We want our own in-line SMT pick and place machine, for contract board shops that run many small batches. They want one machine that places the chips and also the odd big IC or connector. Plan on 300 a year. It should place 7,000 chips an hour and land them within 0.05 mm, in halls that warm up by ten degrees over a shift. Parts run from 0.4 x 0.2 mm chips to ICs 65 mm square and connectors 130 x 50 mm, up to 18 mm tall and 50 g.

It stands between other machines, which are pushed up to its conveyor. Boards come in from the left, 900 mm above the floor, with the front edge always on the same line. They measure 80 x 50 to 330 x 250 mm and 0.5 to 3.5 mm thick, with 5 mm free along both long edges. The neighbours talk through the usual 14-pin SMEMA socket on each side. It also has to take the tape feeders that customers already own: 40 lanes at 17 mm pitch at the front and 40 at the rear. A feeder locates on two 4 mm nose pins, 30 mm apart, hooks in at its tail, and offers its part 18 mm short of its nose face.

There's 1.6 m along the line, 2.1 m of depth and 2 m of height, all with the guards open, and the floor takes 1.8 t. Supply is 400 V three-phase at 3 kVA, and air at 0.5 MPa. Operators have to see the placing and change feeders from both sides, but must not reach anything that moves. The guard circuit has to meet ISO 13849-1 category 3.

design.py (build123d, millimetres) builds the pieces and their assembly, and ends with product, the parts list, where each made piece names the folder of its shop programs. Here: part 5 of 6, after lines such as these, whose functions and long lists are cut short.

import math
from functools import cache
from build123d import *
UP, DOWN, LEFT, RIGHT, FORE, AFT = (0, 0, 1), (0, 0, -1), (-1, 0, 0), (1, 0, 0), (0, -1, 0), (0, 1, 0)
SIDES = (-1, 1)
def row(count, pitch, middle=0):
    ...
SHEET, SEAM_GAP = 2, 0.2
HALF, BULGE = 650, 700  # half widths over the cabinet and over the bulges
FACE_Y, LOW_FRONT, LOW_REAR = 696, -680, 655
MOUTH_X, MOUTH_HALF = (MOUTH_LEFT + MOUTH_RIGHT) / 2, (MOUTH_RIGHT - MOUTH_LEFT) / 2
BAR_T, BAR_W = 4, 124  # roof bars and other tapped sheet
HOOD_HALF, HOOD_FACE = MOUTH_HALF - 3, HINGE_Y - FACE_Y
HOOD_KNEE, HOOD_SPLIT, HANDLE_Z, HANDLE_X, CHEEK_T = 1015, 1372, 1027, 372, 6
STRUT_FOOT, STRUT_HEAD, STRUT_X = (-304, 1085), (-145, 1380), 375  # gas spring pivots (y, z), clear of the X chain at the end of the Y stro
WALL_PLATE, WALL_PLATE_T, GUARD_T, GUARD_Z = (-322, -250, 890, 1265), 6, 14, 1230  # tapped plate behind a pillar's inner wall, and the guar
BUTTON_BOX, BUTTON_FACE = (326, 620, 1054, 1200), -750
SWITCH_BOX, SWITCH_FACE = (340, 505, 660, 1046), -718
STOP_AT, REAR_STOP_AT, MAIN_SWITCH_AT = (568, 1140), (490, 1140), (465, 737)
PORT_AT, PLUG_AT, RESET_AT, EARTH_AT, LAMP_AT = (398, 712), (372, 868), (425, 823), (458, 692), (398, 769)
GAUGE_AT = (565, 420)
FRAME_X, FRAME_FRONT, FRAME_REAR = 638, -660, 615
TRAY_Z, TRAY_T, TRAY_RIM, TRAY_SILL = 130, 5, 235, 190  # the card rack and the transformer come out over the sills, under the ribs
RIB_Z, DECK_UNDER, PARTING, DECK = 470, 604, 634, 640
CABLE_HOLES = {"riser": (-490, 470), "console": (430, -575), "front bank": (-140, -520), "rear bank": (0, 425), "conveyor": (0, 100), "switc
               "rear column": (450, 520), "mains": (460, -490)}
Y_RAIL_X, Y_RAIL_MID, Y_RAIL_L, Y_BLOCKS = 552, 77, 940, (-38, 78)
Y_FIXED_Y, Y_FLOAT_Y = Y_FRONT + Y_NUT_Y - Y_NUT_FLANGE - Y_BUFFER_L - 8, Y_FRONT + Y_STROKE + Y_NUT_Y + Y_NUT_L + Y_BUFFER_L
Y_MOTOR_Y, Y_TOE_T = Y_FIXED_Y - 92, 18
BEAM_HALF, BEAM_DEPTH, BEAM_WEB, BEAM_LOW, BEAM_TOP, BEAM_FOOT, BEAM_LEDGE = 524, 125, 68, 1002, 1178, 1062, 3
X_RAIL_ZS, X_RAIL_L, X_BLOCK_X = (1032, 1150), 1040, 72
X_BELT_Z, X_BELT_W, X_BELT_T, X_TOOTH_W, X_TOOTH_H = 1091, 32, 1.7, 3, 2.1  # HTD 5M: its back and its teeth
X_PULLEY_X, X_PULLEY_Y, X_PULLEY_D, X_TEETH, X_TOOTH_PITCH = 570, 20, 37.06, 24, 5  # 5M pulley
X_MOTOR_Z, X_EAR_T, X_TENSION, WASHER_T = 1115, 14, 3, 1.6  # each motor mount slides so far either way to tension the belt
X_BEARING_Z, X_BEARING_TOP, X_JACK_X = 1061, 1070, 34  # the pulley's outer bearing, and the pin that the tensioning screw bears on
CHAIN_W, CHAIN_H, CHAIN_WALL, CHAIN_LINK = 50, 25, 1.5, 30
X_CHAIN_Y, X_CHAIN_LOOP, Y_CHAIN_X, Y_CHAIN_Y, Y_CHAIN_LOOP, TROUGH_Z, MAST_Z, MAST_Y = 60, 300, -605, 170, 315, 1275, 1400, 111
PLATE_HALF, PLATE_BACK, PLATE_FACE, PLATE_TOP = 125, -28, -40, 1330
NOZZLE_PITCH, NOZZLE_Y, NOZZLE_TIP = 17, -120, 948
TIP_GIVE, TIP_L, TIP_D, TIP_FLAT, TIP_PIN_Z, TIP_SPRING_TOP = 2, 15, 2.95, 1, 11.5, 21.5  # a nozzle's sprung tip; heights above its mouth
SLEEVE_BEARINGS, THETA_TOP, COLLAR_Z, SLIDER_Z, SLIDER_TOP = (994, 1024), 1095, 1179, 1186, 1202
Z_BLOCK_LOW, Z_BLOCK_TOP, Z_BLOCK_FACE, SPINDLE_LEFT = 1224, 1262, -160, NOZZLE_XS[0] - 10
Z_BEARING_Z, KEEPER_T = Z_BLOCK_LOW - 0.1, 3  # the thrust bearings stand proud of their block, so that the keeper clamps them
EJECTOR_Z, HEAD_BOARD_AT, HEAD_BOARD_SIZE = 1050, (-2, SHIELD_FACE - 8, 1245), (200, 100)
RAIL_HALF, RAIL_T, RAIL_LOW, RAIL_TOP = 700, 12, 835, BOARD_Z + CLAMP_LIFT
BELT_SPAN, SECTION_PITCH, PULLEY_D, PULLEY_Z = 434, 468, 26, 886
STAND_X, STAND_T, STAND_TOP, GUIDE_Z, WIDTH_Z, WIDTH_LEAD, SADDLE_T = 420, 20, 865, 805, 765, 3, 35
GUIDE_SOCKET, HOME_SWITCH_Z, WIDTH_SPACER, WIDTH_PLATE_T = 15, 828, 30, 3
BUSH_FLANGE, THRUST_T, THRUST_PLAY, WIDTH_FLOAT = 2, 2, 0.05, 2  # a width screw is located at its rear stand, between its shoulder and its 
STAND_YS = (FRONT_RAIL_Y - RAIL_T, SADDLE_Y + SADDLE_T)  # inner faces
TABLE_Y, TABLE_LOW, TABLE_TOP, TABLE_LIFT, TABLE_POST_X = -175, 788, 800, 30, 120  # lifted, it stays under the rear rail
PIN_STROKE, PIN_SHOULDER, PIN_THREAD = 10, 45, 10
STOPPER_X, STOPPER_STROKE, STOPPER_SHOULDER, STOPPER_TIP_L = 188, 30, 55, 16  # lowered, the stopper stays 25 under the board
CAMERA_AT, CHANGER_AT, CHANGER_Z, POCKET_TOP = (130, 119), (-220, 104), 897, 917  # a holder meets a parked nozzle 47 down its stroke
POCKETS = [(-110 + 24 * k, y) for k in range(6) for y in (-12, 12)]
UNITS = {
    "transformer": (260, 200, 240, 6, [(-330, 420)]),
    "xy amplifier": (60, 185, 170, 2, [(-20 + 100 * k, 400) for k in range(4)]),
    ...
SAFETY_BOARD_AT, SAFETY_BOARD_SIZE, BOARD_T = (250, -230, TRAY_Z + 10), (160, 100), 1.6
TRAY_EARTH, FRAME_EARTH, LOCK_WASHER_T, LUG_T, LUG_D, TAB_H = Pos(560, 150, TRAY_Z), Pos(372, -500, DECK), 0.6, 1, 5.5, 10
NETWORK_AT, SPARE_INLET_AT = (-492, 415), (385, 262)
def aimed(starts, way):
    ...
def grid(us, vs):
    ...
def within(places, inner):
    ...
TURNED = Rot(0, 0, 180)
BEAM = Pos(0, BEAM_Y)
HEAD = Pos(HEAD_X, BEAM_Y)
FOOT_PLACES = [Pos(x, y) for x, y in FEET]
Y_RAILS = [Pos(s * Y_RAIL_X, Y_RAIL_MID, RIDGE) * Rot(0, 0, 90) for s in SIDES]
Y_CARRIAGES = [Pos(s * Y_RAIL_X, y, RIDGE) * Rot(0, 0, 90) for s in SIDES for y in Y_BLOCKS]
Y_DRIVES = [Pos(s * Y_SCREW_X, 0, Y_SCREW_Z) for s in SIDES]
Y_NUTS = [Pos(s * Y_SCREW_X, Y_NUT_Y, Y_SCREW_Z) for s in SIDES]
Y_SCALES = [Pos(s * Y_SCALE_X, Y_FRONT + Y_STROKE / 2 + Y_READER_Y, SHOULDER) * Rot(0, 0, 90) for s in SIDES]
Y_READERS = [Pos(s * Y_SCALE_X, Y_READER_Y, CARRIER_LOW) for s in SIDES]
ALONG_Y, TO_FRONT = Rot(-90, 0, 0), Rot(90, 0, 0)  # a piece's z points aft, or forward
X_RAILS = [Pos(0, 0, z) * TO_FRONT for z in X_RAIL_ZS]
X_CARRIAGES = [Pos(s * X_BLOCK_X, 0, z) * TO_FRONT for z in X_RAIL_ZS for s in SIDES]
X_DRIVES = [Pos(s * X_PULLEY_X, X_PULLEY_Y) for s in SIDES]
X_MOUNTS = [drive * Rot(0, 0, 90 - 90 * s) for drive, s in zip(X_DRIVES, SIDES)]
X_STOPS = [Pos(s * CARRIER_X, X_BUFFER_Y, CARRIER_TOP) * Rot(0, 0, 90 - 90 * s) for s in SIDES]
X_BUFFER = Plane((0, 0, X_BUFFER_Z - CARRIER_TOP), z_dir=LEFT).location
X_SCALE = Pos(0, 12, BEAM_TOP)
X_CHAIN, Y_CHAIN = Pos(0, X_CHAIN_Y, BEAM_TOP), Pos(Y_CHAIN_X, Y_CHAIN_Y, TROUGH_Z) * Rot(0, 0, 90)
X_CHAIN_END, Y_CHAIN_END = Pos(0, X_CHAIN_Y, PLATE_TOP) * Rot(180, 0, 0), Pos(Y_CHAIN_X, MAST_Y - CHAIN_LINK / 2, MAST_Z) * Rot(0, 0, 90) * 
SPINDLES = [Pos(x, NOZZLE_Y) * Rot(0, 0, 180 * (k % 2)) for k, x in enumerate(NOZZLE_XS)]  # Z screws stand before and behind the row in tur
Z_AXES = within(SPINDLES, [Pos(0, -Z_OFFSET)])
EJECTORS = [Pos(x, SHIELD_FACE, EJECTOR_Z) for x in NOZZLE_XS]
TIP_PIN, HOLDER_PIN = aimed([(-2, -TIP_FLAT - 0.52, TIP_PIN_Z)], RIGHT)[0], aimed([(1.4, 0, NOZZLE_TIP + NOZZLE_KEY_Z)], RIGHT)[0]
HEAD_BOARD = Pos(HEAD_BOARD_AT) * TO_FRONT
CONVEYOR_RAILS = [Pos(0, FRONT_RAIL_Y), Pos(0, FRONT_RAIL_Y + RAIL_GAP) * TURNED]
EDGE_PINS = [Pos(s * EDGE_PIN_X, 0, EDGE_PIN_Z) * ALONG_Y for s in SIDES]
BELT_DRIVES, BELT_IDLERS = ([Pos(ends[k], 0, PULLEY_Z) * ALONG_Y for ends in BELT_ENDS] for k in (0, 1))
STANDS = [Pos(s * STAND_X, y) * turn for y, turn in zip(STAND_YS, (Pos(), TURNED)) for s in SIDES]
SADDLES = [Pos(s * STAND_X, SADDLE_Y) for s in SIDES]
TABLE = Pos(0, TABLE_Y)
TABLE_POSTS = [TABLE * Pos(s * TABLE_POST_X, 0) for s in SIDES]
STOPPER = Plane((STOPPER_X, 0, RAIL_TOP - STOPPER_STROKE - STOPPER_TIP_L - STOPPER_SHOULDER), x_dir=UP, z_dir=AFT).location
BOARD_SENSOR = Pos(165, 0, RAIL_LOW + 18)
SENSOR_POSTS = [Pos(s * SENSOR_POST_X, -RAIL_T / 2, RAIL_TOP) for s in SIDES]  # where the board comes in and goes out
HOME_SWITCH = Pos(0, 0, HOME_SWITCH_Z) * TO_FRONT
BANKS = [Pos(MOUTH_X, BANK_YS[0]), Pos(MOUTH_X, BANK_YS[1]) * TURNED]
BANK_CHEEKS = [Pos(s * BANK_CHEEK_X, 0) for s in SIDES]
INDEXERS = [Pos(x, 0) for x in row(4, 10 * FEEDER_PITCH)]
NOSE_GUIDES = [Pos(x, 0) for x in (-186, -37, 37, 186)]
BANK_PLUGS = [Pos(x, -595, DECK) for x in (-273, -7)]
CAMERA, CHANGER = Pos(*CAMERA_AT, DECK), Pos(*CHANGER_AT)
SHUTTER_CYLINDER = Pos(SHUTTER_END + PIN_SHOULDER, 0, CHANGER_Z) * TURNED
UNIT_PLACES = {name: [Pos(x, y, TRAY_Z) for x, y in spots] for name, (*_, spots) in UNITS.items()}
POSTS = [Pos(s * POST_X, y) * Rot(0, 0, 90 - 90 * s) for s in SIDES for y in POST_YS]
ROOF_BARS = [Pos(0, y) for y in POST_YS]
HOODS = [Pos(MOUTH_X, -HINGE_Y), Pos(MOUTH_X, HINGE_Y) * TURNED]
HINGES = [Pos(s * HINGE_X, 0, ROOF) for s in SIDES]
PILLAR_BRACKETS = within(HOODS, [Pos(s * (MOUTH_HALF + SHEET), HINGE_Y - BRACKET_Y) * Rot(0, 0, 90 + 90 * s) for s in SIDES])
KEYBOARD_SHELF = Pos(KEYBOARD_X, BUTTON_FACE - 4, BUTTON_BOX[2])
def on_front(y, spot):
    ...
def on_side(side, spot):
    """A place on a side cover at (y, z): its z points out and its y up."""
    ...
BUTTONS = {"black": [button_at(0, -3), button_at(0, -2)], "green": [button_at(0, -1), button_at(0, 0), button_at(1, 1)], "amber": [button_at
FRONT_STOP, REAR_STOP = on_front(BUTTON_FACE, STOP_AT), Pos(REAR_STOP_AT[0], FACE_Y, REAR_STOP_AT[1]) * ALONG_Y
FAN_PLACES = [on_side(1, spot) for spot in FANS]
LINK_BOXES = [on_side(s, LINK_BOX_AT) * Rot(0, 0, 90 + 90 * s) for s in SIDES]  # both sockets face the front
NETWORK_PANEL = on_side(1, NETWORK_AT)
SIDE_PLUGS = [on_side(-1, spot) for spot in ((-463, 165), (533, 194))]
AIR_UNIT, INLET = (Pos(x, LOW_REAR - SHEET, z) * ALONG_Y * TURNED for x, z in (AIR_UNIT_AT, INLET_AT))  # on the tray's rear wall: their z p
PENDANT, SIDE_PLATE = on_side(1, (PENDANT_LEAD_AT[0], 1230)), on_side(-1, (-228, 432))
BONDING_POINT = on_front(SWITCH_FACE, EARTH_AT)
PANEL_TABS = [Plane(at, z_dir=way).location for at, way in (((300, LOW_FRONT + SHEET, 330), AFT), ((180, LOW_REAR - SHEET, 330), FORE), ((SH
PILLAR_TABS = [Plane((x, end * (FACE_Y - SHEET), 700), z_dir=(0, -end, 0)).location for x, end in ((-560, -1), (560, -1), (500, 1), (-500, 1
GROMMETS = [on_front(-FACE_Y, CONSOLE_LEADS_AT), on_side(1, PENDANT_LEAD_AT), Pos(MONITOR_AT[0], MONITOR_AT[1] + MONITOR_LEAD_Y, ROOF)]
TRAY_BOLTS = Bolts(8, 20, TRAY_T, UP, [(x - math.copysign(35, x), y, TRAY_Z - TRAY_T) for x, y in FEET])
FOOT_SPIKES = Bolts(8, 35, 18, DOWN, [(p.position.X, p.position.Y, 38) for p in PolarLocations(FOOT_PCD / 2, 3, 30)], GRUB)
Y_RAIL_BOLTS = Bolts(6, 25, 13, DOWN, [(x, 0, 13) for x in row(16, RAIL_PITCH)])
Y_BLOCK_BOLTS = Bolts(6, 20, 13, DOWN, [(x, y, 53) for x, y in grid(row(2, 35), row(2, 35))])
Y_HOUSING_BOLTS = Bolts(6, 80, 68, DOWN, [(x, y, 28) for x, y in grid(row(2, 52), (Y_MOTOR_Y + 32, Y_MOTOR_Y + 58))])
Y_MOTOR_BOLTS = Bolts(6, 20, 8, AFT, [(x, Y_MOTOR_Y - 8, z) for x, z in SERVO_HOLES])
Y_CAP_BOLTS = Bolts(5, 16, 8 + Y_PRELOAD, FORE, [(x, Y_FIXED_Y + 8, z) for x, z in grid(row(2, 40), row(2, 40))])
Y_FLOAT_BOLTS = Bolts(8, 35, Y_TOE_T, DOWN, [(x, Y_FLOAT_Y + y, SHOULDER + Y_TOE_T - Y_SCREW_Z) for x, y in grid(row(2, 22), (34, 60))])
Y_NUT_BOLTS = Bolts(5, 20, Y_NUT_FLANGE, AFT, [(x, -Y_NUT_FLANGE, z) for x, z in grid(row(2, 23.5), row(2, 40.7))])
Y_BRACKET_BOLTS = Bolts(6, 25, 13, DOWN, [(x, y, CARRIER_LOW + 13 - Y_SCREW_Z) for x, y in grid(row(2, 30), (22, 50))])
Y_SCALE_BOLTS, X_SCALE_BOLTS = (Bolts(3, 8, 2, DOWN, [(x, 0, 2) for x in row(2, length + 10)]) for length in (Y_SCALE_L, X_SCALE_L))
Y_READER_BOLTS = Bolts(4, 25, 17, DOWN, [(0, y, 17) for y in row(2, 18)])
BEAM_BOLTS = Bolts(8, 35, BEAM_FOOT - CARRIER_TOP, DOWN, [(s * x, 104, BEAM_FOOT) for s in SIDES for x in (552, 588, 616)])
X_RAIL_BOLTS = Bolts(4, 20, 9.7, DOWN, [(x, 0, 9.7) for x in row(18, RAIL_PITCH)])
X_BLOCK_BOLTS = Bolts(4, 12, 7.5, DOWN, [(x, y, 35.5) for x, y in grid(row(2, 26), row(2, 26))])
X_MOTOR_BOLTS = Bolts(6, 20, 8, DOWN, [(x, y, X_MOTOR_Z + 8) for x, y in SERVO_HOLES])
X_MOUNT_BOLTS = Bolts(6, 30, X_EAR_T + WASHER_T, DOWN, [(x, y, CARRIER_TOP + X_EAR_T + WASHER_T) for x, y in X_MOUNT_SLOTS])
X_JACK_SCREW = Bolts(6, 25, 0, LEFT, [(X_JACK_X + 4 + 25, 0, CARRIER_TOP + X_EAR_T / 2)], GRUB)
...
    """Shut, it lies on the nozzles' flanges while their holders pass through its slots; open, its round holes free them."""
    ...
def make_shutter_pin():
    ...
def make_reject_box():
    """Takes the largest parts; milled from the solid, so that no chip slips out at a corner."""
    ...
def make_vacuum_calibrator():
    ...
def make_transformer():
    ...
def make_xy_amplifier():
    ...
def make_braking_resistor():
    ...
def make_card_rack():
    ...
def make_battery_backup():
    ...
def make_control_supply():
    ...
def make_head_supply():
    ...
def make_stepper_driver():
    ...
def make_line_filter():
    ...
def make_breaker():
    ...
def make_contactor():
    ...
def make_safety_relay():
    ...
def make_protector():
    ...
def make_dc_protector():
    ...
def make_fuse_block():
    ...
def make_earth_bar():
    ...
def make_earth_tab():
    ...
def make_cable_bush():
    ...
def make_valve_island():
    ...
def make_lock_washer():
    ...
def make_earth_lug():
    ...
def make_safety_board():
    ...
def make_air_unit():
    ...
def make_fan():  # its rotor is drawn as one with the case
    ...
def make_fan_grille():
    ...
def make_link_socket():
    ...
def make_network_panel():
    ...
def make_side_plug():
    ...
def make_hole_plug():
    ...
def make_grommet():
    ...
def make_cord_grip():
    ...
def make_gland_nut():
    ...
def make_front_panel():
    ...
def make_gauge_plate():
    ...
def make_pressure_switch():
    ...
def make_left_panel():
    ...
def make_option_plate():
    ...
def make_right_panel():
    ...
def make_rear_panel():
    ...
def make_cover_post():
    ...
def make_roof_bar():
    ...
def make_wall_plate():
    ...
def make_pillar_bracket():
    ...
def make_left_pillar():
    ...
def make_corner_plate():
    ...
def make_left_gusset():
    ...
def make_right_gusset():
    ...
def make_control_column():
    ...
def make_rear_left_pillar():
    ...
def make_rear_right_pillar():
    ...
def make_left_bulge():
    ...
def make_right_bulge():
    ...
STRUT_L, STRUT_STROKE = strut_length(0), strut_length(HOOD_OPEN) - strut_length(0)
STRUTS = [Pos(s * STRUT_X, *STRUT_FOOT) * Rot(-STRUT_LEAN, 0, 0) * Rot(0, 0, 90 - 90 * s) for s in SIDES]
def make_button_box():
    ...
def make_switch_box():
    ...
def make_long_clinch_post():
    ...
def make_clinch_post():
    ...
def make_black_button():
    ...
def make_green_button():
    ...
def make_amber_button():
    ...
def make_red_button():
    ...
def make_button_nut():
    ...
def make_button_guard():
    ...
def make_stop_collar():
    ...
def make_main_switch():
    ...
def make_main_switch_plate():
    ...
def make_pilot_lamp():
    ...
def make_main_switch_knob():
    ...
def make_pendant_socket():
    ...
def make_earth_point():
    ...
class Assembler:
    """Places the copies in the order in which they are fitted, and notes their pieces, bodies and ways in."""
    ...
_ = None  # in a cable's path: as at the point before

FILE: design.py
class Loom:
    """Lays cables and hoses from corner to corner, and hands out terminals and lanes."""

    def __init__(self):
        self.cables, self.taken = [], {}

    def next_free(self, *key):
        self.taken[key] = self.taken.get(key, -1) + 1
        return self.taken[key]

    def lead(self, d, finish, *path):
        """Corners are (x, y, z), or (x, y, z, bend radius). A name in the path is the body that carries the corners after it."""
        body, last, corners, through = "frame", None, [], []
        for step in path:
            if isinstance(step, str):
                body = step
                continue
            step, origin = tuple(step), {"frame": Pos(), "rear rail": Pos(), "beam": BEAM}.get(body, HEAD).position
            point = Vector(*[tuple(last)[k] if step[k] is None else step[k] + tuple(origin)[k] for k in range(3)])
            if last is None or (point - last).length > 0.01:
                corners.append((body, point, step[3] if step[3:] else 3.3 * d))
            last = point
        legs = [after[1] - before[1] for before, after in zip(corners, corners[1:])]
        wanted = [0] + [c[2] * math.tan(math.radians(a.get_angle(b) / 2)) for c, a, b in zip(corners[1:], legs, legs[1:])] + [0]
        for k, (body, point, radius) in enumerate(corners):
            sides = [(n, legs[min(k, n)]) for n in (k - 1, k + 1) if 0 <= n < len(corners)]
            room = min(wanted[k], *[0.98 * leg.length * wanted[k] / max(wanted[k] + wanted[n], 0.01) for n, leg in sides])
            for n, leg in sides if room > 0.1 else sides[:1]:
                way = leg.normalized()
                through.append([body, [round(v, 2) for v in point + way * (n - k) * room], [round(v, 4) for v in way]])
        self.cables.append({"d": d, "finish": finish, "through": through})

    def raised(self, path):
        """Goes on up to the level at which cables cross the cabinet."""
        return [*path, (*path[-1][:2], RIB_Z - 12 - 7 * (self.next_free("level") % 9))]

    def plug(self, unit, copy=0, d=6):
        """From a unit's next free terminal."""
        w, depth, h, count, spots = UNITS[unit]
        tier, k = divmod(self.next_free(unit, copy), count)
        x, y, z = spots[copy][0] + row(count, w / count)[k], spots[copy][1] - depth / 2 - 10, TRAY_Z + (0.78 - 0.08 * tier) * h
        return self.raised([(x, y, z), (x, y - 3.3 * d - 6 * (tier + 1), z)])

    def riser(self, path, hole, z):
        """Goes on through a hole in the deck."""
        k = self.next_free(hole)
        r, turn = 4.3 * math.sqrt(k + 0.5), math.radians(137.5 * k)
        x, y = CABLE_HOLES[hole][0] + r * math.cos(turn), CABLE_HOLES[hole][1] + r * math.sin(turn)
        return [*path, (x, y, _), (_, _, z)]

    def next_lane(self, tier, d):
        """Cables lie side by side in the chains."""
        self.taken[tier] = self.taken.get(tier, CHAIN_WALL + 0.5 - CHAIN_W / 2) + d + 0.2
        return self.taken[tier] - d / 2

    def chain_y(self, path, d, tier=0):
        """Goes on up the rear left corner, through the Y chain, and down to lie flat along the beam's back."""
        lane, up, loop = self.next_lane(tier, d), 8.5 + 8 * tier, Y_CHAIN_Y - Y_CHAIN_LOOP - (MAST_Z - TROUGH_Z) / 2
        radius, top = (MAST_Z - TROUGH_Z) / 2 - up, MAST_Z - up
        path, z = self.riser(path, "riser", DECK + 80), BEAM_TOP - 28 + lane
        return [*path, (path[-2][0] - 14, FRAME_REAR + 20 - lane, _), (_, _, TROUGH_Z + up), (Y_CHAIN_X + lane, _, _), (_, loop + up, _, radius), (_, _, top, radius),
                "beam", (_, MAST_Y, _), (_, BEAM_DEPTH + 48 - lane, _), (-524 - lane, _, _), (_, _, z + 130), (_, BEAM_DEPTH + 5 + 9 * tier, z + 50), (_, _, z)]

    def chain_x(self, path, d=6):
        """Goes on through both chains to the back of the head."""
        lane, up, height = self.next_lane("x chain", d), CHAIN_H / 2, PLATE_TOP - BEAM_TOP
        radius = height / 2 - up
        return [*self.chain_y(path, d, tier=1), (-40, _, _), (70, _, BEAM_TOP + up), (140 - lane, _, _), (_, X_CHAIN_Y + lane, _), (up - X_CHAIN_LOOP - height / 2, _, _, radius), (_, _, PLATE_TOP - up, radius), "head", (CHAIN_LINK / 2, _, _)]


def numbered(name, count):
    return [f"{name}{k + 1}" for k in range(count)]


def all_of(*sets):
    """Like screws of several sets as one."""
    whole = sets[0].at([])
    whole.places = [place for bolts in sets for place in bolts.places]
    return whole


def pairs(first, second, kind, ones, twos=None):
    return [[f"{first}-{a}", f"{second}-{b}", kind] for a, b in zip(ones, twos or ones)]


def copies(title, count):
    return numbered(title + "-", count)


def at_z(places, z):
    return [place * Pos(0, 0, z) for place in places]


if __name__ == "__main__":
    shop = Assembler()
    fit, screws, dowels, mount = shop.fit, shop.screws, shop.dowels, shop.mount
    FOOT_SETS, SADDLE_SETS, BANK_SETS, HOOD_SETS = numbered("foot ", 4), numbered("saddle ", 2), numbered("bank ", 2), numbered("hood set ", 2)
    Y_SCREWS, X_PULLEYS, WIDTH_SCREWS, HOOD_BODIES = numbered("y screw ", 2), numbered("x pulley ", 2), numbered("width screw ", 2), ["front hood", "rear hood"]
    SLEEVES, SHAFTS, SLIDERS, Z_SCREWS = (numbered(name, 7) for name in ("sleeve ", "shaft ", "slider ", "z screw "))
    RAIL_BODIES, BELT_PULLEYS, IDLERS, STRUT_TUBES, STRUT_RODS = ["frame", "rear rail"], numbered("belt pulley ", 6), numbered("idler ", 6), numbered("strut tube ", 4), numbered("strut rod ", 4)
    RAIL_SETS, LIFT_OUT, OVER_BELT = ["front conveyor", "rear conveyor"], [(0, 0, 250)], [(0, 0, 22), (0, -100, 0), (0, 0, 250)]
    STAND_SETS, CARTRIDGES, NOZZLE_SETS, TIPS, X_MOTOR_SETS, SIDE_SETS = numbered("stand ", 4), numbered("cartridge ", 7), numbered("nozzle ", 9), numbered("tip ", 9), numbered("x motor ", 2), ["left side", "right side"]
    NOZZLE_CARRIERS, CARRIER_SETS, CARRIERS, FRAME, HEAD_PLATE = SHAFTS + ["frame"] * 2, numbered("carrier ", 2), ["Left carrier-1", "Right carrier-1"], ["Frame-1"], ["Head plate-1"]
    y_axes = within(Y_DRIVES, [ALONG_Y])
    CLAMP_BODIES, PANEL_SETS, PILLAR_SETS = ["front clamp", "rear clamp"], ["front panel", "rear panel", "left panel", "right panel"], ["left pillar", "column", "rear column", "rear pillar"]
    PANELS, PILLARS = ["Front panel-1", "Rear panel-1", "Left panel-1", "Right panel-1"], ["Left pillar-1", "Control column-1", "Rear right pillar-1", "Rear left pillar-1"]
    y_fixed, x_drives, x_mounts, x_stops = at_z(y_axes, Y_FIXED_Y - 18), within([BEAM], X_DRIVES), within([BEAM], X_MOUNTS), within([BEAM], X_STOPS)
    x_motors, x_shafts = (within(places, [Pos(0, 0, X_MOTOR_Z) * Rot(0, 180, 0)]) for places in (x_drives, x_mounts))
    x_mount_bolts, cheeks = X_MOUNT_BOLTS.at(x_mounts), within(BANKS, BANK_CHEEKS)
    spindles, z_axes = within([HEAD], SPINDLES), within([HEAD], Z_AXES)
    round_pins, diamond_pins = zip(*[pins.at([HEAD]).feet() for pins in (SPINDLE_BLOCK_PINS, Z_BLOCK_PINS)])
    z_motors = within(z_axes, [Pos(0, 0, Z_BLOCK_TOP) * Rot(180, 0, 0)])
    belt_drives, belt_idlers = within(CONVEYOR_RAILS, BELT_DRIVES), within(CONVEYOR_RAILS, BELT_IDLERS)
    width_axes = [Pos(s * STAND_X, 0, WIDTH_Z) * ALONG_Y for s in SIDES]
    width_back = STAND_YS[1] + STAND_T
    width_pulleys = within(at_z(width_axes, width_back + THRUST_T + THRUST_PLAY), [TURNED])  # flats and set screws look up
    width_motor = [Pos(STAND_X, width_back + WIDTH_SPACER + WIDTH_PLATE_T, WIDTH_Z) * TO_FRONT * TURNED]
    home_switch, sensor_posts, board_sensor = [STANDS[2] * HOME_SWITCH], within(CONVEYOR_RAILS[:1], SENSOR_POSTS), [CONVEYOR_RAILS[0] * BOARD_SENSOR]
    stand_bushes = within(STANDS, [Pos(0, 0, WIDTH_Z) * ALONG_Y])
    pins = [TABLE * Pos(x, y, TABLE_TOP) for x, y in grid(row(3, 130), row(2, 130))]
    stopper, shutter_cylinder = [CONVEYOR_RAILS[0] * STOPPER], [CHANGER * SHUTTER_CYLINDER]
    struts, hinges = within(HOODS, STRUTS), within(HOODS, HINGES)
    buttons = [place for places in BUTTONS.values() for place in places]
    reset, main_switch, port, lamp = ([on_front(SWITCH_FACE, spot)] for spot in (RESET_AT, MAIN_SWITCH_AT, PORT_AT, LAMP_AT))
    both_sides, seam_sides = [Pos(SHEET - 2 * HALF, 0), Pos()], [Pos(2 * SHEET + BAR_T - 2 * HALF, 0), Pos()]
    strut_heads = within(struts, aimed([(HOOD_HALF - CHEEK_T - STRUT_X, 0, STRUT_L)], LEFT))
    wall_plates = within(HOODS, [Pos(-2 * (MOUTH_HALF + SHEET) - WALL_PLATE_T, 0), Pos()])
    parked = [CHANGER * Pos(x, y, POCKET_TOP - 16.1) for x, y in POCKETS[::2]]
    nozzle_places = at_z(spindles, NOZZLE_TIP) + parked[4:]
    behind_bonding_point = [BONDING_POINT * Pos(0, 0, -SHEET) * Rot(0, 0, -90) * Rot(0, 180, 0)]

    # The belts are endless, and are looped over their pulleys, the X belt before its motors are lowered in; they are listed as wound in place
    assembly = Compound(children=[
        *fit(make_frame),  # Frame
        *fit(make_floor_tray, bench="electrics"),  # Floor tray
        *fit(make_transformer, UNIT_PLACES["transformer"], bench="electrics"),  # Transformer
        *fit(make_xy_amplifier, UNIT_PLACES["xy amplifier"], bench="electrics"),  # Xy amplifier
        *fit(make_braking_resistor, UNIT_PLACES["braking resistor"], bench="electrics"),  # Braking resistor
        *fit(make_card_rack, UNIT_PLACES["card rack"], bench="electrics"),  # Card rack
        *fit(make_battery_backup, UNIT_PLACES["battery backup"], bench="electrics"),  # Battery backup
        *fit(make_control_supply, UNIT_PLACES["supply"][:1], bench="electrics"),  # Control supply
        *fit(make_head_supply, UNIT_PLACES["supply"][1:], bench="electrics"),  # Head supply
        *fit(make_stepper_driver, UNIT_PLACES["stepper driver"], bench="electrics"),  # Stepper driver
        *fit(make_line_filter, UNIT_PLACES["line filter"], bench="electrics"),  # Line filter
        *fit(make_breaker, UNIT_PLACES["breaker"], bench="electrics"),  # Breaker
        *fit(make_contactor, UNIT_PLACES["contactor"], bench="electrics"),  # Contactor
        *fit(make_valve_island, UNIT_PLACES["valve island"], bench="electrics"),  # Valve island
        *fit(make_protector, UNIT_PLACES["protector"], bench="electrics"),  # Protector
        *fit(make_dc_protector, UNIT_PLACES["dc protector"], bench="electrics"),  # Dc protector
        *fit(make_fuse_block, UNIT_PLACES["fuse block"], bench="electrics"),  # Fuse block
        *fit(make_safety_relay, UNIT_PLACES["safety relay"], bench="electrics"),  # Safety relay
        *fit(make_earth_bar, UNIT_PLACES["earth bar"], bench="electrics"),  # Earth bar
        *fit(make_cord_grip, [INLET], travel=30, bench="electrics"),  # Cord grip
        *fit(make_gland_nut, at_z([INLET], -TRAY_T - 6), way=DOWN, travel=30, bench="electrics"),  # Gland nut
        *screws(all_of(*[UNIT_BOLTS[name].at(places) for name, places in UNIT_PLACES.items()]), bench="electrics"),  # Cap screw M5x8
        *fit(make_lock_washer, [TRAY_EARTH, FRAME_EARTH], bench=["electrics", None]),  # Lock washer
        *fit(make_earth_lug, at_z([TRAY_EARTH, FRAME_EARTH], LOCK_WASHER_T), bench=["electrics", None]),  # Earth lug
        *screws(EARTH_BOLT.at([TRAY_EARTH, FRAME_EARTH]), bench=["electrics", None]),  # Cap screw M5x8
        *fit(make_cable_bush, [Pos(spot) for spot in CABLE_HOLES.values()], travel=400),  # Cable bush
        *fit(make_standoff, [Pos(SAFETY_BOARD_AT) * Pos(x, y, -10) for x, y in board_holes(SAFETY_BOARD_SIZE)], bench="electrics"),  # Standoff
        *fit(make_safety_board, [Pos(SAFETY_BOARD_AT)], bench="electrics"),  # Safety board
        *screws(board_bolts(SAFETY_BOARD_SIZE).at([Pos(SAFETY_BOARD_AT)]), bench="electrics"),  # Cap screw M3x6
        *mount(["electrics"], [DOWN], 400) + screws(TRAY_BOLTS),  # Cap screw M8x20
        *fit(make_foot, FOOT_PLACES, bench=FOOT_SETS),  # Foot
        *screws(FOOT_SPIKES.at(FOOT_PLACES), bench=FOOT_SETS),  # Set screw M8x35
        *fit(make_foot_stud, FOOT_PLACES, travel=40, bench=FOOT_SETS),  # Foot stud
        *fit(make_foot_nut, at_z(FOOT_PLACES, TRAY_Z - TRAY_T - 15), travel=80, bench=FOOT_SETS),  # Foot nut
        *mount(FOOT_SETS, [DOWN] * 4, 80) + dowels(CHEEK_PINS.at(cheeks), FRAME),  # Dowel pin
        *fit(make_bank_cheek, cheeks),  # Bank cheek
        *screws(CHEEK_BOLTS.at(cheeks)),  # Cap screw M8x30
        *dowels(LOCATOR_PIN.at(cheeks), copies("Bank cheek", 4)),  # Dowel pin
        *fit(make_pillar_bracket, PILLAR_BRACKETS),  # Pillar bracket
        *screws(BRACKET_FOOT_BOLTS.at(PILLAR_BRACKETS)),  # Cap screw M6x16
        *fit(make_rail_stand, STANDS, bench=STAND_SETS),  # Rail stand
        *fit(make_stand_bush, stand_bushes, travel=30, bench=STAND_SETS),  # Stand bush
        *fit(make_home_switch, home_switch, travel=40, bench=STAND_SETS[2]),  # Home switch
        *fit(make_thin_nut, at_z(home_switch, STAND_T), travel=40, bench=STAND_SETS[2]),  # Thin nut
        *mount(STAND_SETS[:2], [UP] * 2, 300) + screws(STAND_BOLTS.at(STANDS[:2])),  # Cap screw M8x30
        *fit(make_guide_shaft, [Pos(s * STAND_X, 0) for s in SIDES], way=AFT, travel=40),  # Guide shaft
        *fit(make_stop_sleeve, at_z([Pos(s * STAND_X, 0, GUIDE_Z) * ALONG_Y for s in SIDES], 0), travel=350),  # Stop sleeve
        *fit(make_rail_saddle, SADDLES, "rear rail", bench=SADDLE_SETS),  # Rail saddle
        *fit(make_saddle_bush, within(SADDLES, [Pos(0, 2, GUIDE_Z) * ALONG_Y]), "rear rail", DOWN, 50, SADDLE_SETS),  # Saddle bush
        *fit(make_width_screw, width_axes, WIDTH_SCREWS, DOWN, 90, SADDLE_SETS),  # Width screw
        *fit(make_width_nut, SADDLES, "rear rail", unit=True),  # Width nut
        *screws(WIDTH_NUT_BOLTS.at(SADDLES), "rear rail", SADDLE_SETS),  # Cap screw M4x12
        *mount(SADDLE_SETS, [AFT] * 2, 80) + mount(STAND_SETS[2:], [AFT] * 2, 50) + screws(STAND_BOLTS.at(STANDS[2:])),  # Cap screw M8x30
        *screws(GUIDE_GRUB.at(STANDS)),  # Set screw M5x16
        *fit(make_thrust_washer, at_z(width_axes, width_back), travel=30),  # Thrust washer
        *fit(make_width_pulley, width_pulleys, WIDTH_SCREWS, travel=30),  # Width pulley
        *screws(WIDTH_SCREW_GRUB.at(width_pulleys), WIDTH_SCREWS),  # Set screw M3x4
        *fit(make_width_belt, [Pos(0, width_back + 8, WIDTH_Z) * ALONG_Y], in_place="wound"),  # Width belt
        *fit(make_motor_spacer, WIDTH_PLATE_BOLTS.at(STANDS[3:]).ends(), travel=40),  # Motor spacer
        *fit(make_motor_plate, STANDS[3:], bench="width drive"),  # Motor plate
        *fit(make_width_motor, width_motor, way=DOWN, travel=40, bench="width drive"),  # Width motor
        *fit(make_width_motor_shaft, width_motor, WIDTH_SCREWS[1], unit=True),  # Width motor shaft
        *screws(WIDTH_MOTOR_BOLTS.at(STANDS[3:]), bench="width drive"),  # Cap screw M3x6
        *mount(["width drive"], [AFT], 50) + screws(WIDTH_PLATE_BOLTS.at(STANDS[3:])),  # Cap screw M3x40
        *screws(WIDTH_MOTOR_GRUB.at(width_pulleys[1:]), WIDTH_SCREWS[1]),  # Set screw M3x5
        *fit(make_lift_cylinder, [TABLE]),  # Lift cylinder
        *fit(make_lift_rod, [TABLE], "table", unit=True),  # Lift rod
        *screws(LIFT_BOLTS.at([TABLE])),  # Cap screw M5x20
        *fit(make_table_bushing, TABLE_POSTS),  # Table bushing
        *screws(BUSHING_BOLTS.at(TABLE_POSTS)),  # Cap screw M5x16
        *fit(make_table_post, TABLE_POSTS, "table"),  # Table post
        *fit(make_support_table, [TABLE], "table"),  # Support table
        *screws(TABLE_BOLTS.at([TABLE]), "table"),  # Sunk screw M6x20
        *fit(make_conveyor_rail, CONVEYOR_RAILS, RAIL_BODIES, bench=RAIL_SETS),  # Conveyor rail

        *fit(make_belt_motor, at_z(belt_drives, -RAIL_T), RAIL_BODIES, DOWN, 40, RAIL_SETS),  # Belt motor
        *fit(make_belt_motor_shaft, at_z(belt_drives, -RAIL_T), BELT_PULLEYS, unit=True),  # Belt motor shaft
        *screws(BELT_MOTOR_BOLTS.at(belt_drives), RAIL_BODIES, RAIL_SETS),  # Cap screw M2.5x12
        *fit(make_belt_pulley, belt_drives, BELT_PULLEYS, travel=30, bench=RAIL_SETS),  # Belt pulley
        *screws(PULLEY_GRUB.at(belt_drives), BELT_PULLEYS, RAIL_SETS),  # Set screw M3x4
        *fit(make_idler_pulley, belt_idlers, IDLERS, travel=30, bench=RAIL_SETS),  # Idler pulley
        *fit(make_idler_pin, belt_idlers, RAIL_BODIES, travel=30, bench=RAIL_SETS),  # Idler pin
        *fit(make_edge_belt, within(CONVEYOR_RAILS, [Pos(x, 2, PULLEY_Z) * ALONG_Y for x in row(3, SECTION_PITCH)]), RAIL_BODIES, bench=RAIL_SETS, in_place="wound"),  # Edge belt
        *fit(make_edge_clamp, CONVEYOR_RAILS, CLAMP_BODIES, AFT, 30, RAIL_SETS),  # Edge clamp
        *fit(make_idler_pin, within(CONVEYOR_RAILS, EDGE_PINS), RAIL_BODIES, travel=30, bench=RAIL_SETS),  # Idler pin
        *fit(make_board_sensor, board_sensor, way=AFT, travel=40, bench=RAIL_SETS[0]),  # Board sensor
        *screws(SENSOR_BOLT.at(board_sensor), bench=RAIL_SETS[0]),  # Cap screw M3x16
        *fit(make_clamp_lip, CONVEYOR_RAILS, RAIL_BODIES, travel=30, bench=RAIL_SETS),  # Clamp lip
        *screws(LIP_BOLTS.at(CONVEYOR_RAILS), RAIL_BODIES, RAIL_SETS),  # Button screw M3x10
        *mount(RAIL_SETS, [AFT, FORE], 100) + screws(RAIL_BOLTS.at(CONVEYOR_RAILS), RAIL_BODIES, then=LIFT_OUT),  # Cap screw M5x16
        *fit(make_stopper_cylinder, stopper, travel=40),  # Stopper cylinder
        *fit(make_stopper_rod, stopper, "stopper", unit=True),  # Stopper rod
        *screws(STOPPER_BOLTS.at(stopper)),  # Cap screw M3x25
        *fit(make_stopper_tip, within(stopper, aimed([(STOPPER_SHOULDER, 0, 11)], RIGHT)), "stopper"),  # Stopper tip
        *fit(make_pin_magnet, pins, "table"),  # Pin magnet
        *fit(make_support_pin, pins, "table"),  # Support pin
        *fit(make_bank_connector, BANK_PLUGS),  # Bank connector
        *screws(BANK_PLUG_BOLTS.at(BANK_PLUGS)),  # Cap screw M4x12
        *fit(make_bank_table, BANKS, bench=BANK_SETS),  # Bank table
        *fit(make_feeder_indexer, within(BANKS, INDEXERS), way=DOWN, travel=60, bench=BANK_SETS),  # Feeder indexer
        *screws(INDEXER_BOLTS.at(within(BANKS, INDEXERS)), bench=BANK_SETS),  # Sunk screw M4x30
        *fit(make_lock_bar, BANKS, way=FORE, travel=30, bench=BANK_SETS),  # Lock bar
        *screws(LOCK_BAR_BOLTS.at(BANKS), bench=BANK_SETS),  # Cap screw M4x16
        *fit(make_bank_apron, BANKS, way=DOWN, travel=60, bench=BANK_SETS),  # Bank apron
        *screws(APRON_BOLTS.at(BANKS), bench=BANK_SETS),  # Button screw M4x8
        *mount(BANK_SETS, [UP] * 2, 300) + screws(BANK_BOLTS.at(cheeks)),  # Sunk screw M8x35
        *fit(make_locating_plate, BANKS, way=FORE),  # Locating plate
        *screws(LOCATOR_BOLTS.at(cheeks)),  # Cap screw M6x20
        *fit(make_nose_guide, within(BANKS, NOSE_GUIDES)),  # Nose guide
        *screws(NOSE_GUIDE_BOLT.at(within(BANKS, NOSE_GUIDES))),  # Cap screw M4x16
        *fit(make_part_camera, [CAMERA]),  # Part camera
        *screws(CAMERA_BOLTS.at([CAMERA])),  # Cap screw M6x25
        *fit(make_changer_stand, [CHANGER]),  # Changer stand
        *screws(CHANGER_BOLTS.at([CHANGER])),  # Cap screw M6x16
        *fit(make_nozzle_rack, [CHANGER]),  # Nozzle rack
        *screws(POCKET_BOLTS.at([CHANGER])),  # Cap screw M4x16
        *fit(make_nozzle_body, nozzle_places, NOZZLE_CARRIERS, bench=NOZZLE_SETS),  # Nozzle body
        *fit(make_nozzle_spring, at_z(nozzle_places, TIP_L), TIPS, DOWN, 30, NOZZLE_SETS),  # Nozzle spring
        *fit(make_nozzle, nozzle_places[:6], TIPS[:6], DOWN, 30, NOZZLE_SETS[:6]),  # Nozzle
        *fit(make_wide_nozzle, nozzle_places[6:], TIPS[6:], DOWN, 30, NOZZLE_SETS[6:]),  # Wide nozzle
        *fit(make_spring_pin, within(nozzle_places, [TIP_PIN]), NOZZLE_CARRIERS, travel=20, bench=NOZZLE_SETS, pressed_in=copies("Nozzle body", 9)),  # Spring pin
        *mount(NOZZLE_SETS[7:], [UP] * 2, 100) + fit(make_fine_nozzle, parked[:3]),  # Fine nozzle
        *fit(make_shutter, [CHANGER], "shutter"),  # Shutter
        *fit(make_shutter_pin, within([CHANGER], SHUTTER_PINS), travel=30),  # Shutter pin
        *fit(make_pin_cylinder, shutter_cylinder, way=LEFT, travel=30),  # Pin cylinder
        *fit(make_pin_cylinder_rod, shutter_cylinder, "shutter", unit=True),  # Pin cylinder rod
        *screws(PIN_CYLINDER_BOLTS.at(shutter_cylinder)),  # Cap screw M3x25
        *fit(make_nut_m4, within(shutter_cylinder, aimed([(PIN_SHOULDER + SHEET, 0, 11)], RIGHT)), "shutter", travel=2, then=[(0, -60, 0), *LIFT_OUT]),  # Nut m4
        *fit(make_vacuum_calibrator, [CHANGER]),  # Vacuum calibrator
        *screws(CALIBRATOR_BOLT.at([CHANGER])),  # Cap screw M4x20
        *fit(make_reject_box, [CHANGER]),  # Reject box
        *screws(REJECT_BOLTS.at([CHANGER])),  # Button screw M4x6
        *fit(make_y_rail, Y_RAILS),  # Y rail
        *screws(Y_RAIL_BOLTS.at(Y_RAILS)),  # Cap screw M6x25
        *fit(make_y_carriage, within([BEAM], Y_CARRIAGES), "beam", RIGHT, Y_RAIL_L),  # Y carriage
        *fit(make_y_scale, Y_SCALES),  # Y scale
        *screws(Y_SCALE_BOLTS.at(Y_SCALES)),  # Cap screw M3x8
        *dowels(Y_HOUSING_PINS.at(Y_DRIVES), FRAME) + dowels(Y_FLOAT_PINS.at(Y_DRIVES), FRAME),  # Dowel pin
        *fit(make_y_motor_housing, Y_DRIVES, bench=Y_SCREWS),  # Y motor housing
        *fit(make_bearing_pair_7002_outer, y_fixed, travel=40, bench=Y_SCREWS),  # Bearing pair 7002 outer
        *fit(make_bearing_pair_7002_inner, y_fixed, Y_SCREWS, unit=True),  # Bearing pair 7002 inner
        *fit(make_y_bearing_cap, Y_DRIVES, way=AFT, travel=30, bench=Y_SCREWS),  # Y bearing cap
        *screws(Y_CAP_BOLTS.at(Y_DRIVES), bench=Y_SCREWS),  # Cap screw M5x16
        *fit(make_y_front_buffer, y_axes, travel=30, bench=Y_SCREWS),  # Y front buffer
        *fit(make_y_screw, y_axes, Y_SCREWS, travel=100, bench=Y_SCREWS),  # Y screw
        *fit(make_y_nut, within([BEAM], Y_NUTS), "beam", unit=True),  # Y nut
        *fit(make_y_lock_nut, at_z(y_axes, Y_FIXED_Y - 26), Y_SCREWS, DOWN, 90, Y_SCREWS),  # Y lock nut
        *fit(make_y_nut_bracket, within([BEAM], Y_NUTS), "beam", AFT, 700, Y_SCREWS),  # Y nut bracket
        *screws(Y_NUT_BOLTS.at(within([BEAM], Y_NUTS)), "beam", Y_SCREWS),  # Cap screw M5x20
        *dowels(Y_BRACKET_PIN.at(within([BEAM], Y_NUTS)), copies("Y nut bracket", 2), "beam", Y_SCREWS),  # Dowel pin
        *fit(make_y_rear_buffer, y_axes, travel=60, bench=Y_SCREWS),  # Y rear buffer
        *fit(make_y_end_block, Y_DRIVES, way=AFT, travel=40, bench=Y_SCREWS),  # Y end block
        *fit(make_bearing_6002_outer, at_z(y_axes, Y_FLOAT_Y + 12), travel=30, bench=Y_SCREWS),  # Bearing 6002 outer
        *fit(make_bearing_6002_inner, at_z(y_axes, Y_FLOAT_Y + 12), Y_SCREWS, unit=True),  # Bearing 6002 inner
        *fit(make_y_coupling, at_z(y_axes, Y_MOTOR_Y + 13), Y_SCREWS, DOWN, 90, Y_SCREWS),  # Y coupling
        *fit(make_servo_motor, at_z(y_axes, Y_MOTOR_Y), way=DOWN, travel=60, bench=Y_SCREWS),  # Servo motor
        *fit(make_servo_shaft, at_z(y_axes, Y_MOTOR_Y), Y_SCREWS, unit=True),  # Servo shaft
        *screws(Y_MOTOR_BOLTS.at(Y_DRIVES), bench=Y_SCREWS),  # Cap screw M6x20
        *mount(Y_SCREWS, [UP] * 2, 150) + screws(Y_HOUSING_BOLTS.at(Y_DRIVES)),  # Cap screw M6x80
        *screws(Y_FLOAT_BOLTS.at(Y_DRIVES)),  # Cap screw M8x35
        *fit(make_y_reader, within([BEAM], Y_READERS), "beam"),  # Y reader
        *fit(make_left_carrier, [BEAM], "beam", bench=CARRIER_SETS[0]),  # Left carrier
        *fit(make_right_carrier, [BEAM], "beam", bench=CARRIER_SETS[1]),  # Right carrier
        *dowels(BEAM_PINS.at([BEAM]), CARRIERS, "beam", CARRIER_SETS) + dowels(X_JACK_PIN.at(x_mounts), CARRIERS, "beam", CARRIER_SETS),  # Dowel pin
        *mount(CARRIER_SETS, [UP] * 2, 200) + screws(Y_BLOCK_BOLTS.at(within([BEAM], Y_CARRIAGES)), "beam"),  # Cap screw M6x20
        *screws(Y_BRACKET_BOLTS.at(within([BEAM], Y_NUTS)), "beam"),  # Cap screw M6x25
        *screws(Y_READER_BOLTS.at(within([BEAM], Y_READERS)), "beam"),  # Cap screw M4x25
        *fit(make_beam, [BEAM], "beam", bench="beam set"),  # Beam
        *fit(make_x_rail, within([BEAM], X_RAILS), "beam", travel=60, bench="beam set"),  # X rail
        *screws(X_RAIL_BOLTS.at(within([BEAM], X_RAILS)), "beam", "beam set"),  # Cap screw M4x20
        *fit(make_x_carriage, within([HEAD], X_CARRIAGES), "head", RIGHT, X_RAIL_L, "beam set"),  # X carriage
        *fit(make_x_scale, [BEAM * X_SCALE], "beam", travel=30, bench="beam set"),  # X scale
        *screws(X_SCALE_BOLTS.at([BEAM * X_SCALE]), "beam", "beam set"),  # Cap screw M3x8
        *mount(["beam set"], [UP], 200) + screws(BEAM_BOLTS.at([BEAM]), "beam"),  # Cap screw M8x35
        *fit(make_x_motor_mount, x_mounts, "beam"),  # X motor mount
        *fit(make_washer_m6, at_z(x_mount_bolts.places, -WASHER_T), "beam"),  # Washer m6
        *screws(x_mount_bolts, "beam"),  # Cap screw M6x30
        *screws(X_JACK_SCREW.at(x_mounts), "beam"),  # Set screw M6x25
        *fit(make_stop_block, x_stops, "beam"),  # Stop block
        *screws(X_STOP_BOLTS.at(x_stops), "beam"),  # Cap screw M8x50
        *fit(make_x_buffer, within(x_stops, [X_BUFFER]), "beam", travel=40),  # X buffer
        *fit(make_x_pulley, x_mounts, X_PULLEYS, bench=X_PULLEYS),  # X pulley
        *fit(make_bearing_6906_outer, at_z(x_mounts, X_BEARING_Z), "beam", DOWN, 30, X_PULLEYS),  # Bearing 6906 outer
        *fit(make_bearing_6906_inner, at_z(x_mounts, X_BEARING_Z), X_PULLEYS, unit=True),  # Bearing 6906 inner
        *mount(X_PULLEYS, [UP] * 2, 150) + fit(make_belt_clamp, [HEAD], "head", FORE, 80),  # Belt clamp
        *fit(make_x_belt, [BEAM * Pos(0, X_PULLEY_Y, X_BELT_Z)], "beam", in_place="wound"),  # X belt
        *fit(make_servo_motor, x_motors, "beam", DOWN, 60, X_MOTOR_SETS),  # Servo motor
        *fit(make_servo_shaft, x_shafts, X_PULLEYS, unit=True),  # Servo shaft
        *fit(make_servo_key, x_shafts, X_PULLEYS, AFT, 60, X_MOTOR_SETS),  # Servo key
        *mount(X_MOTOR_SETS, [UP] * 2, 150) + screws(X_MOTOR_BOLTS.at(x_drives), "beam"),  # Cap screw M6x20
        *screws(X_PULLEY_GRUB.at(x_mounts[:1]), X_PULLEYS[0], then=[(25, 0, 0), *OVER_BELT]),  # Set screw M4x6
        *screws(X_PULLEY_GRUB.at(x_mounts[1:]), X_PULLEYS[1], then=[(-25, 0, 0), *OVER_BELT]),  # Set screw M4x6
        *fit(make_belt_pad, [HEAD], "head", FORE, 80),  # Belt pad
        *fit(make_head_plate, [HEAD], "head", bench="head plate"),  # Head plate
        *dowels(DATUM_PINS.at([HEAD]), HEAD_PLATE, "head", "head plate"),  # Small dowel pin
        *fit(make_small_dowel_pin, round_pins, "head", travel=30, bench="head plate", pressed_in=HEAD_PLATE),  # Small dowel pin
        *fit(make_diamond_pin, diamond_pins, "head", travel=30, bench="head plate", pressed_in=HEAD_PLATE),  # Diamond pin
        *mount(["head plate"], [FORE], 80) + screws(X_BLOCK_BOLTS.at(within([HEAD], X_CARRIAGES)), "head"),  # Cap screw M4x12
        *screws(CLAMP_BOLTS.at([HEAD]), "head"),  # Cap screw M4x45
        *fit(make_x_reader, [HEAD], "head"),  # X reader
        *fit(make_head_amplifier, [HEAD], "head"),  # Head amplifier
        *screws(all_of(X_READER_BOLTS, AMPLIFIER_BOLTS).at([HEAD]), "head"),  # Cap screw M4x16
        *fit(make_spline_sleeve, spindles, SLEEVES, bench=CARTRIDGES),  # Spline sleeve
        *fit(make_spline_shaft, spindles, SHAFTS, unit=True),  # Spline shaft
        *fit(make_bearing_6700_outer, at_z(spindles, SLEEVE_BEARINGS[0]), "head", DOWN, 40, CARTRIDGES),  # Bearing 6700 outer
        *fit(make_bearing_6700_inner, at_z(spindles, SLEEVE_BEARINGS[0]), SLEEVES, unit=True),  # Bearing 6700 inner
        *fit(make_bearing_spacer, spindles, "head", travel=220, bench=CARTRIDGES),  # Bearing spacer
        *fit(make_bearing_6700_outer, at_z(spindles, SLEEVE_BEARINGS[1]), "head", travel=200, bench=CARTRIDGES),  # Bearing 6700 outer
        *fit(make_bearing_6700_inner, at_z(spindles, SLEEVE_BEARINGS[1]), SLEEVES, unit=True),  # Bearing 6700 inner
        *fit(make_theta_motor, [Pos(spindle.position) for spindle in spindles], "head", travel=200, bench=CARTRIDGES),  # Theta motor
        *fit(make_theta_rotor, spindles, SLEEVES, unit=True),  # Theta rotor
        *fit(make_nozzle_holder, spindles, SHAFTS, DOWN, 30, CARTRIDGES),  # Nozzle holder
        *fit(make_key_pin, within(spindles, [HOLDER_PIN]), SHAFTS, travel=20, bench=CARTRIDGES),  # Key pin
        *fit(make_nozzle_magnet, spindles, SHAFTS, DOWN, 30, CARTRIDGES),  # Nozzle magnet
        *fit(make_spindle_block, [HEAD], "head", bench="spindles"),  # Spindle block
        *mount(CARTRIDGES, [UP] * 7, 260, ["spindles"] * 7) + screws(THETA_GRUBS.at([HEAD]), "head", "spindles"),  # Set screw M3x10
        *fit(make_return_spring, at_z(spindles, THETA_TOP), SHAFTS, travel=120, bench="spindles"),  # Return spring
        *fit(make_spring_collar, spindles, SHAFTS, travel=40, bench="spindles"),  # Spring collar
        *fit(make_z_slider, spindles, SLIDERS, bench=SLIDERS),  # Z slider
        *fit(make_bearing_685_outer, at_z(spindles, SLIDER_Z), SLIDERS, DOWN, 30, SLIDERS),  # Bearing 685 outer
        *fit(make_bearing_685_inner, at_z(spindles, SLIDER_Z), SHAFTS, unit=True),  # Bearing 685 inner
        *fit(make_z_screw, z_axes[:6], Z_SCREWS[:6], DOWN, 80, SLIDERS[:6]),  # Z screw
        *fit(make_z_nut, z_axes[:6], SLIDERS[:6], unit=True),  # Z nut
        *fit(make_long_z_screw, z_axes[6:], Z_SCREWS[6], DOWN, 80, SLIDERS[6]),  # Long z screw
        *fit(make_long_z_nut, z_axes[6:], SLIDERS[6], unit=True),  # Long z nut
        *mount(SLIDERS, [UP] * 7, 120, ["spindles"] * 7) + fit(make_shaft_nut, at_z(spindles, SHAFT_NUT_Z), SHAFTS, travel=70, bench="spindles"),  # Shaft nut
        *fit(make_rotary_joint, spindles, SLIDERS, travel=70, bench="spindles"),  # Rotary joint
        *fit(make_bearing_keeper, [HEAD], "head", travel=40, bench="spindles"),  # Bearing keeper
        *fit(make_bearing_pair_684_outer, at_z(z_axes, Z_BEARING_Z), "head", travel=50, bench="spindles"),  # Bearing pair 684 outer
        *fit(make_bearing_pair_684_inner, at_z(z_axes, Z_BEARING_Z), Z_SCREWS, unit=True),  # Bearing pair 684 inner
        *fit(make_z_motor_block, [HEAD], "head", travel=60, bench="spindles"),  # Z motor block
        *screws(KEEPER_BOLTS[0].at([HEAD]), "head", "spindles", then=[(0, -100, 0)]),  # Button screw M3x8
        *screws(KEEPER_BOLTS[1].at([HEAD]), "head", "spindles", then=[(0, 100, 0)]),  # Button screw M3x8
        *fit(make_z_coupling, at_z(z_axes, Z_BEARING_Z + 8), Z_SCREWS, travel=50, bench="spindles"),  # Z coupling
        *fit(make_z_motor, z_motors, "head", DOWN, 40, "spindles"),  # Z motor
        *fit(make_z_motor_shaft, z_motors, Z_SCREWS, unit=True),  # Z motor shaft
        *screws(Z_MOTOR_BOLTS.at(within(z_axes, [Rot(0, 0, 90)])), "head", "spindles"),  # Cap screw M3x10
        *fit(make_height_gauge, [HEAD], "head", DOWN, 80, "spindles"),  # Height gauge
        *screws(GAUGE_BOLTS.at([HEAD]), "head", "spindles"),  # Cap screw M3x10
        *fit(make_laser_sensor, [HEAD], "head", DOWN, 80, "spindles"),  # Laser sensor
        *screws(LASER_BOLTS.at([HEAD]), "head", "spindles"),  # Cap screw M4x16
        *mount(NOZZLE_SETS[:7], [DOWN] * 7, 60, ["spindles"] * 7) + mount(["spindles"], [FORE], 100) + screws(all_of(SPINDLE_BLOCK_BOLTS, Z_BLOCK_BOLTS).at([HEAD]), "head"),  # Cap screw M5x25
        *fit(make_fiducial_camera, [HEAD], "head", LEFT, 60),  # Fiducial camera
        *screws(FIDUCIAL_BOLTS.at([HEAD]), "head"),  # Cap screw M3x12
        *fit(make_shield_spacer, SHIELD_LOW_BOLTS.at([HEAD]).ends(), "head", travel=40),  # Shield spacer
        *fit(make_head_shield, [HEAD], "head", FORE, 40),  # Head shield
        *screws(SHIELD_TOP_BOLTS.at([HEAD]), "head"),  # Button screw M4x10
        *screws(SHIELD_LOW_BOLTS.at([HEAD]), "head"),  # Button screw M4x30
        *fit(make_ejector, within([HEAD], EJECTORS), "head", FORE, 40),  # Ejector
        *screws(EJECTOR_BOLT.at(within([HEAD], EJECTORS)), "head"),  # Cap screw M3x12
        *fit(make_air_manifold, [HEAD], "head", DOWN, 1, then=[(0, -80, 0)]),  # Air manifold
        *screws(MANIFOLD_BOLTS.at([HEAD]), "head"),  # Cap screw M4x30
        *fit(make_short_standoff, [HEAD * HEAD_BOARD * Pos(x, y, -8) for x, y in board_holes(HEAD_BOARD_SIZE)], "head", travel=30),  # Short standoff
        *fit(make_head_board, [HEAD * HEAD_BOARD], "head", travel=30),  # Head board
        *screws(board_bolts(HEAD_BOARD_SIZE).at([HEAD * HEAD_BOARD]), "head"),  # Cap screw M3x6
        *fit(make_cover_post, POSTS, way=RIGHT, travel=40),  # Cover post
        *screws(POST_BOLTS.at(POSTS)),  # Sunk screw M6x20
        *fit(make_chain_trough),  # Chain trough
        *screws(TROUGH_BOLTS, then=LIFT_OUT),  # Button screw M5x10
        *fit(make_x_chain, [BEAM * X_CHAIN], "beam"),  # X chain
        *fit(make_y_chain, [Y_CHAIN]),  # Y chain
        *fit(make_chain_end, [HEAD * X_CHAIN_END, BEAM * Y_CHAIN_END], ["head", "beam"], RIGHT, 40),  # Chain end
        *fit(make_chain_mast, [BEAM], "beam"),  # Chain mast
        *screws(MAST_BOLTS.at([BEAM]), "beam"),  # Cap screw M5x12
        *fit(make_chain_arm, [HEAD], "head"),  # Chain arm
        *screws(CHAIN_ARM_BOLTS.at([HEAD]), "head"),  # Cap screw M4x12
        *screws(CHAIN_BOLTS.at([Y_CHAIN, BEAM * X_CHAIN]), ["frame", "beam"]),  # Button screw M4x6
        *screws(CHAIN_BOLTS.at([BEAM * Y_CHAIN_END]), "beam", then=[(0, 0, -20), (0, 800, 0)]),  # Button screw M4x6
        *screws(CHAIN_BOLTS.at([HEAD * X_CHAIN_END]), "head"),  # Button screw M4x6
        *fit(make_roof_bar, ROOF_BARS),  # Roof bar
        *screws(ROOF_BAR_BOLTS.at(ROOF_BARS[:1]), then=[(0, -600, 0)]),  # Button screw M5x10
        *screws(ROOF_BAR_BOLTS.at(ROOF_BARS[1:]), then=[(0, 600, 0)]),  # Button screw M5x10
        *fit(make_front_panel, bench="front panel"),  # Front panel
        *fit(make_gauge_plate, way=AFT, travel=30, bench="front panel"),  # Gauge plate
        *fit(make_pressure_switch, [on_front(LOW_FRONT + SHEET, GAUGE_AT)], travel=40, bench="front panel"),  # Pressure switch
        *fit(make_rear_panel, bench="rear panel"),  # Rear panel
        *fit(make_left_panel, bench="left panel"),  # Left panel
        *fit(make_right_panel, bench="right panel"),  # Right panel
        *fit(make_earth_tab, PANEL_TABS, travel=150, bench=PANEL_SETS, welded_to=PANELS),  # Earth tab
        *fit(make_weld_nut, LINK_BOX_BOLTS.at(LINK_BOXES).ends(), way=DOWN, travel=40, bench=PANEL_SETS[2:], welded_to=PANELS[2:]),  # Weld nut
        *fit(make_weld_nut, SIDE_PLATE_BOLTS.at([SIDE_PLATE]).ends(), way=DOWN, travel=40, bench="left panel", welded_to=PANELS[2:3]),  # Weld nut

        *fit(make_weld_nut, NETWORK_BOLTS.at([NETWORK_PANEL]).ends(), way=DOWN, travel=40, bench="right panel", welded_to=PANELS[3:]),  # Weld nut
        *fit(make_fan, FAN_PLACES, way=DOWN, travel=40, bench="right panel"),  # Fan
        *fit(make_fan_grille, FAN_PLACES, travel=40, bench="right panel"),  # Fan grille
        *screws(FAN_BOLTS.at(FAN_PLACES), bench="right panel"),  # Button screw M4x16
        *mount(PANEL_SETS, [FORE, AFT, LEFT, RIGHT], 200) + screws(all_of(*FRAME_PANEL_BOLTS, *TRAY_PANEL_BOLTS, REAR_PANEL_BOLTS)),  # Button screw M4x8
        *fit(make_air_unit, [AIR_UNIT]),  # Air unit
        *screws(AIR_UNIT_BOLTS.at([AIR_UNIT])),  # Button screw M5x8
        *fit(make_link_socket, LINK_BOXES),  # Link socket
        *fit(make_option_plate, [SIDE_PLATE]),  # Option plate
        *fit(make_network_panel, [NETWORK_PANEL]),  # Network panel
        *screws(all_of(LINK_BOX_BOLTS.at(LINK_BOXES), SIDE_PLATE_BOLTS.at([SIDE_PLATE]), NETWORK_BOLTS.at([NETWORK_PANEL]))),  # Button screw M4x8
        *fit(make_side_plug, SIDE_PLUGS),  # Side plug
        *fit(make_hole_plug, [on_side(1, SPARE_INLET_AT)], pressed_in=PANELS[3:]),  # Hole plug
        *fit(make_left_pillar, bench="left pillar"),  # Left pillar
        *fit(make_left_bulge, way=LEFT, travel=60, bench="left pillar"),  # Left bulge
        *fit(make_left_gusset, way=LEFT, travel=60, bench="left pillar", welded_to=PILLARS[:1]),  # Left gusset
        *fit(make_control_column, bench="column"),  # Control column
        *fit(make_right_bulge, way=RIGHT, travel=60, bench="column"),  # Right bulge
        *fit(make_right_gusset, way=RIGHT, travel=60, bench="column", welded_to=PILLARS[1:2]),  # Right gusset
        *fit(make_rear_right_pillar, bench="rear column"),  # Rear right pillar
        *fit(make_rear_left_pillar, bench="rear pillar"),  # Rear left pillar
        *fit(make_wall_plate, wall_plates, way=AFT, travel=350, bench=PILLAR_SETS, welded_to=PILLARS),  # Wall plate
        *fit(make_earth_tab, PILLAR_TABS, travel=450, bench=PILLAR_SETS, welded_to=PILLARS),  # Earth tab
        *fit(make_weld_nut, DOME_BOLTS.ends()[:1], way=DOWN, travel=800, bench="left pillar", welded_to=PILLARS[:1]),  # Weld nut
        *fit(make_weld_nut, all_of(CORNER_BOLTS, HATCH_BOLT).ends(), way=DOWN, travel=10, bench="left pillar", welded_to=PILLARS[:1], then=[(0, 450, 0)]),  # Weld nut
        *fit(make_corner_plate, way=FORE, travel=30, bench="left pillar"),  # Corner plate
        *screws(CORNER_BOLTS, bench="left pillar"),  # Button screw M4x8
        *fit(make_weld_nut, all_of(MOUSE_SHELF_BOLTS, PENDANT_BOLTS.at([PENDANT])).ends(), way=DOWN, travel=10, bench="column", welded_to=PILLARS[1:2], then=[(0, 450, 0)]),  # Weld nut
        *fit(make_grommet, GROMMETS, travel=30, bench="column"),  # Grommet
        *fit(make_switch_box, bench="switches"),  # Switch box
        *fit(make_weld_nut, PORT_BOLTS.at(port).ends() + OPTION_BOLTS.ends(), way=DOWN, travel=40, bench="switches", welded_to=["Switch box-1"]),  # Weld nut
        *fit(make_clinch_post, [on_front(SWITCH_FACE, spot) for spot in SWITCH_BOX_POSTS], travel=40, bench="switches"),  # Clinch post
        *fit(make_main_switch, main_switch, way=DOWN, travel=60, bench="switches"),  # Main switch
        *fit(make_main_switch_plate, main_switch, travel=30, bench="switches"),  # Main switch plate
        *screws(MAIN_SWITCH_BOLTS.at(main_switch), bench="switches"),  # Button screw M4x12
        *fit(make_main_switch_knob, at_z(main_switch, 2), travel=30, bench="switches"),  # Main switch knob
        *fit(make_pendant_socket, port, travel=30, bench="switches"),  # Pendant socket
        *screws(PORT_BOLTS.at(port), bench="switches"),  # Button screw M4x10
        *screws(OPTION_BOLTS, bench="switches"),  # Button screw M4x8
        *fit(make_pilot_lamp, lamp, travel=40, bench="switches"),  # Pilot lamp
        *fit(make_thin_nut, at_z(lamp, -SHEET - 4), way=DOWN, travel=60, bench="switches"),  # Thin nut
        *fit(make_hole_plug, [on_front(SWITCH_FACE, PLUG_AT)], travel=30, bench="switches", pressed_in=["Switch box-1"]),  # Hole plug
        *fit(make_earth_point, [BONDING_POINT], travel=30, bench="switches"),  # Earth point
        *fit(make_lock_washer, behind_bonding_point, travel=80, bench="switches"),  # Lock washer
        *fit(make_earth_lug, at_z(behind_bonding_point, LOCK_WASHER_T), travel=80, bench="switches"),  # Earth lug
        *fit(make_nut_m5, at_z(behind_bonding_point, LOCK_WASHER_T + LUG_T), travel=80, bench="switches"),  # Nut m5
        *fit(make_black_button, reset, travel=50, bench="switches"),  # Black button
        *fit(make_button_nut, at_z(reset, -SHEET - 4), way=DOWN, travel=50, bench="switches"),  # Button nut
        *fit(make_button_box, bench="buttons"),  # Button box
        *fit(make_weld_nut, SHELF_BOLTS.at([KEYBOARD_SHELF]).ends(), way=DOWN, travel=2, bench="buttons", welded_to=["Button box-1"], then=[(0, 80, 0)]),  # Weld nut
        *fit(make_long_clinch_post, [on_front(BUTTON_FACE, spot) for spot in BUTTON_BOX_POSTS], travel=70, bench="buttons"),  # Long clinch post
        *fit(make_black_button, BUTTONS["black"], travel=50, bench="buttons"),  # Black button
        *fit(make_green_button, BUTTONS["green"], travel=50, bench="buttons"),  # Green button
        *fit(make_amber_button, BUTTONS["amber"], travel=50, bench="buttons"),  # Amber button
        *fit(make_red_button, BUTTONS["red"], travel=50, bench="buttons"),  # Red button
        *fit(make_button_nut, at_z(buttons, -SHEET - 4), way=DOWN, travel=60, bench="buttons"),  # Button nut
        *fit(make_button_guard, [BUTTONS["green"][0], BUTTONS["amber"][0]], travel=30, bench="buttons"),  # Button guard
        *fit(make_stop_collar, [FRONT_STOP, REAR_STOP], travel=30, bench=["buttons", "rear column"]),  # Stop collar
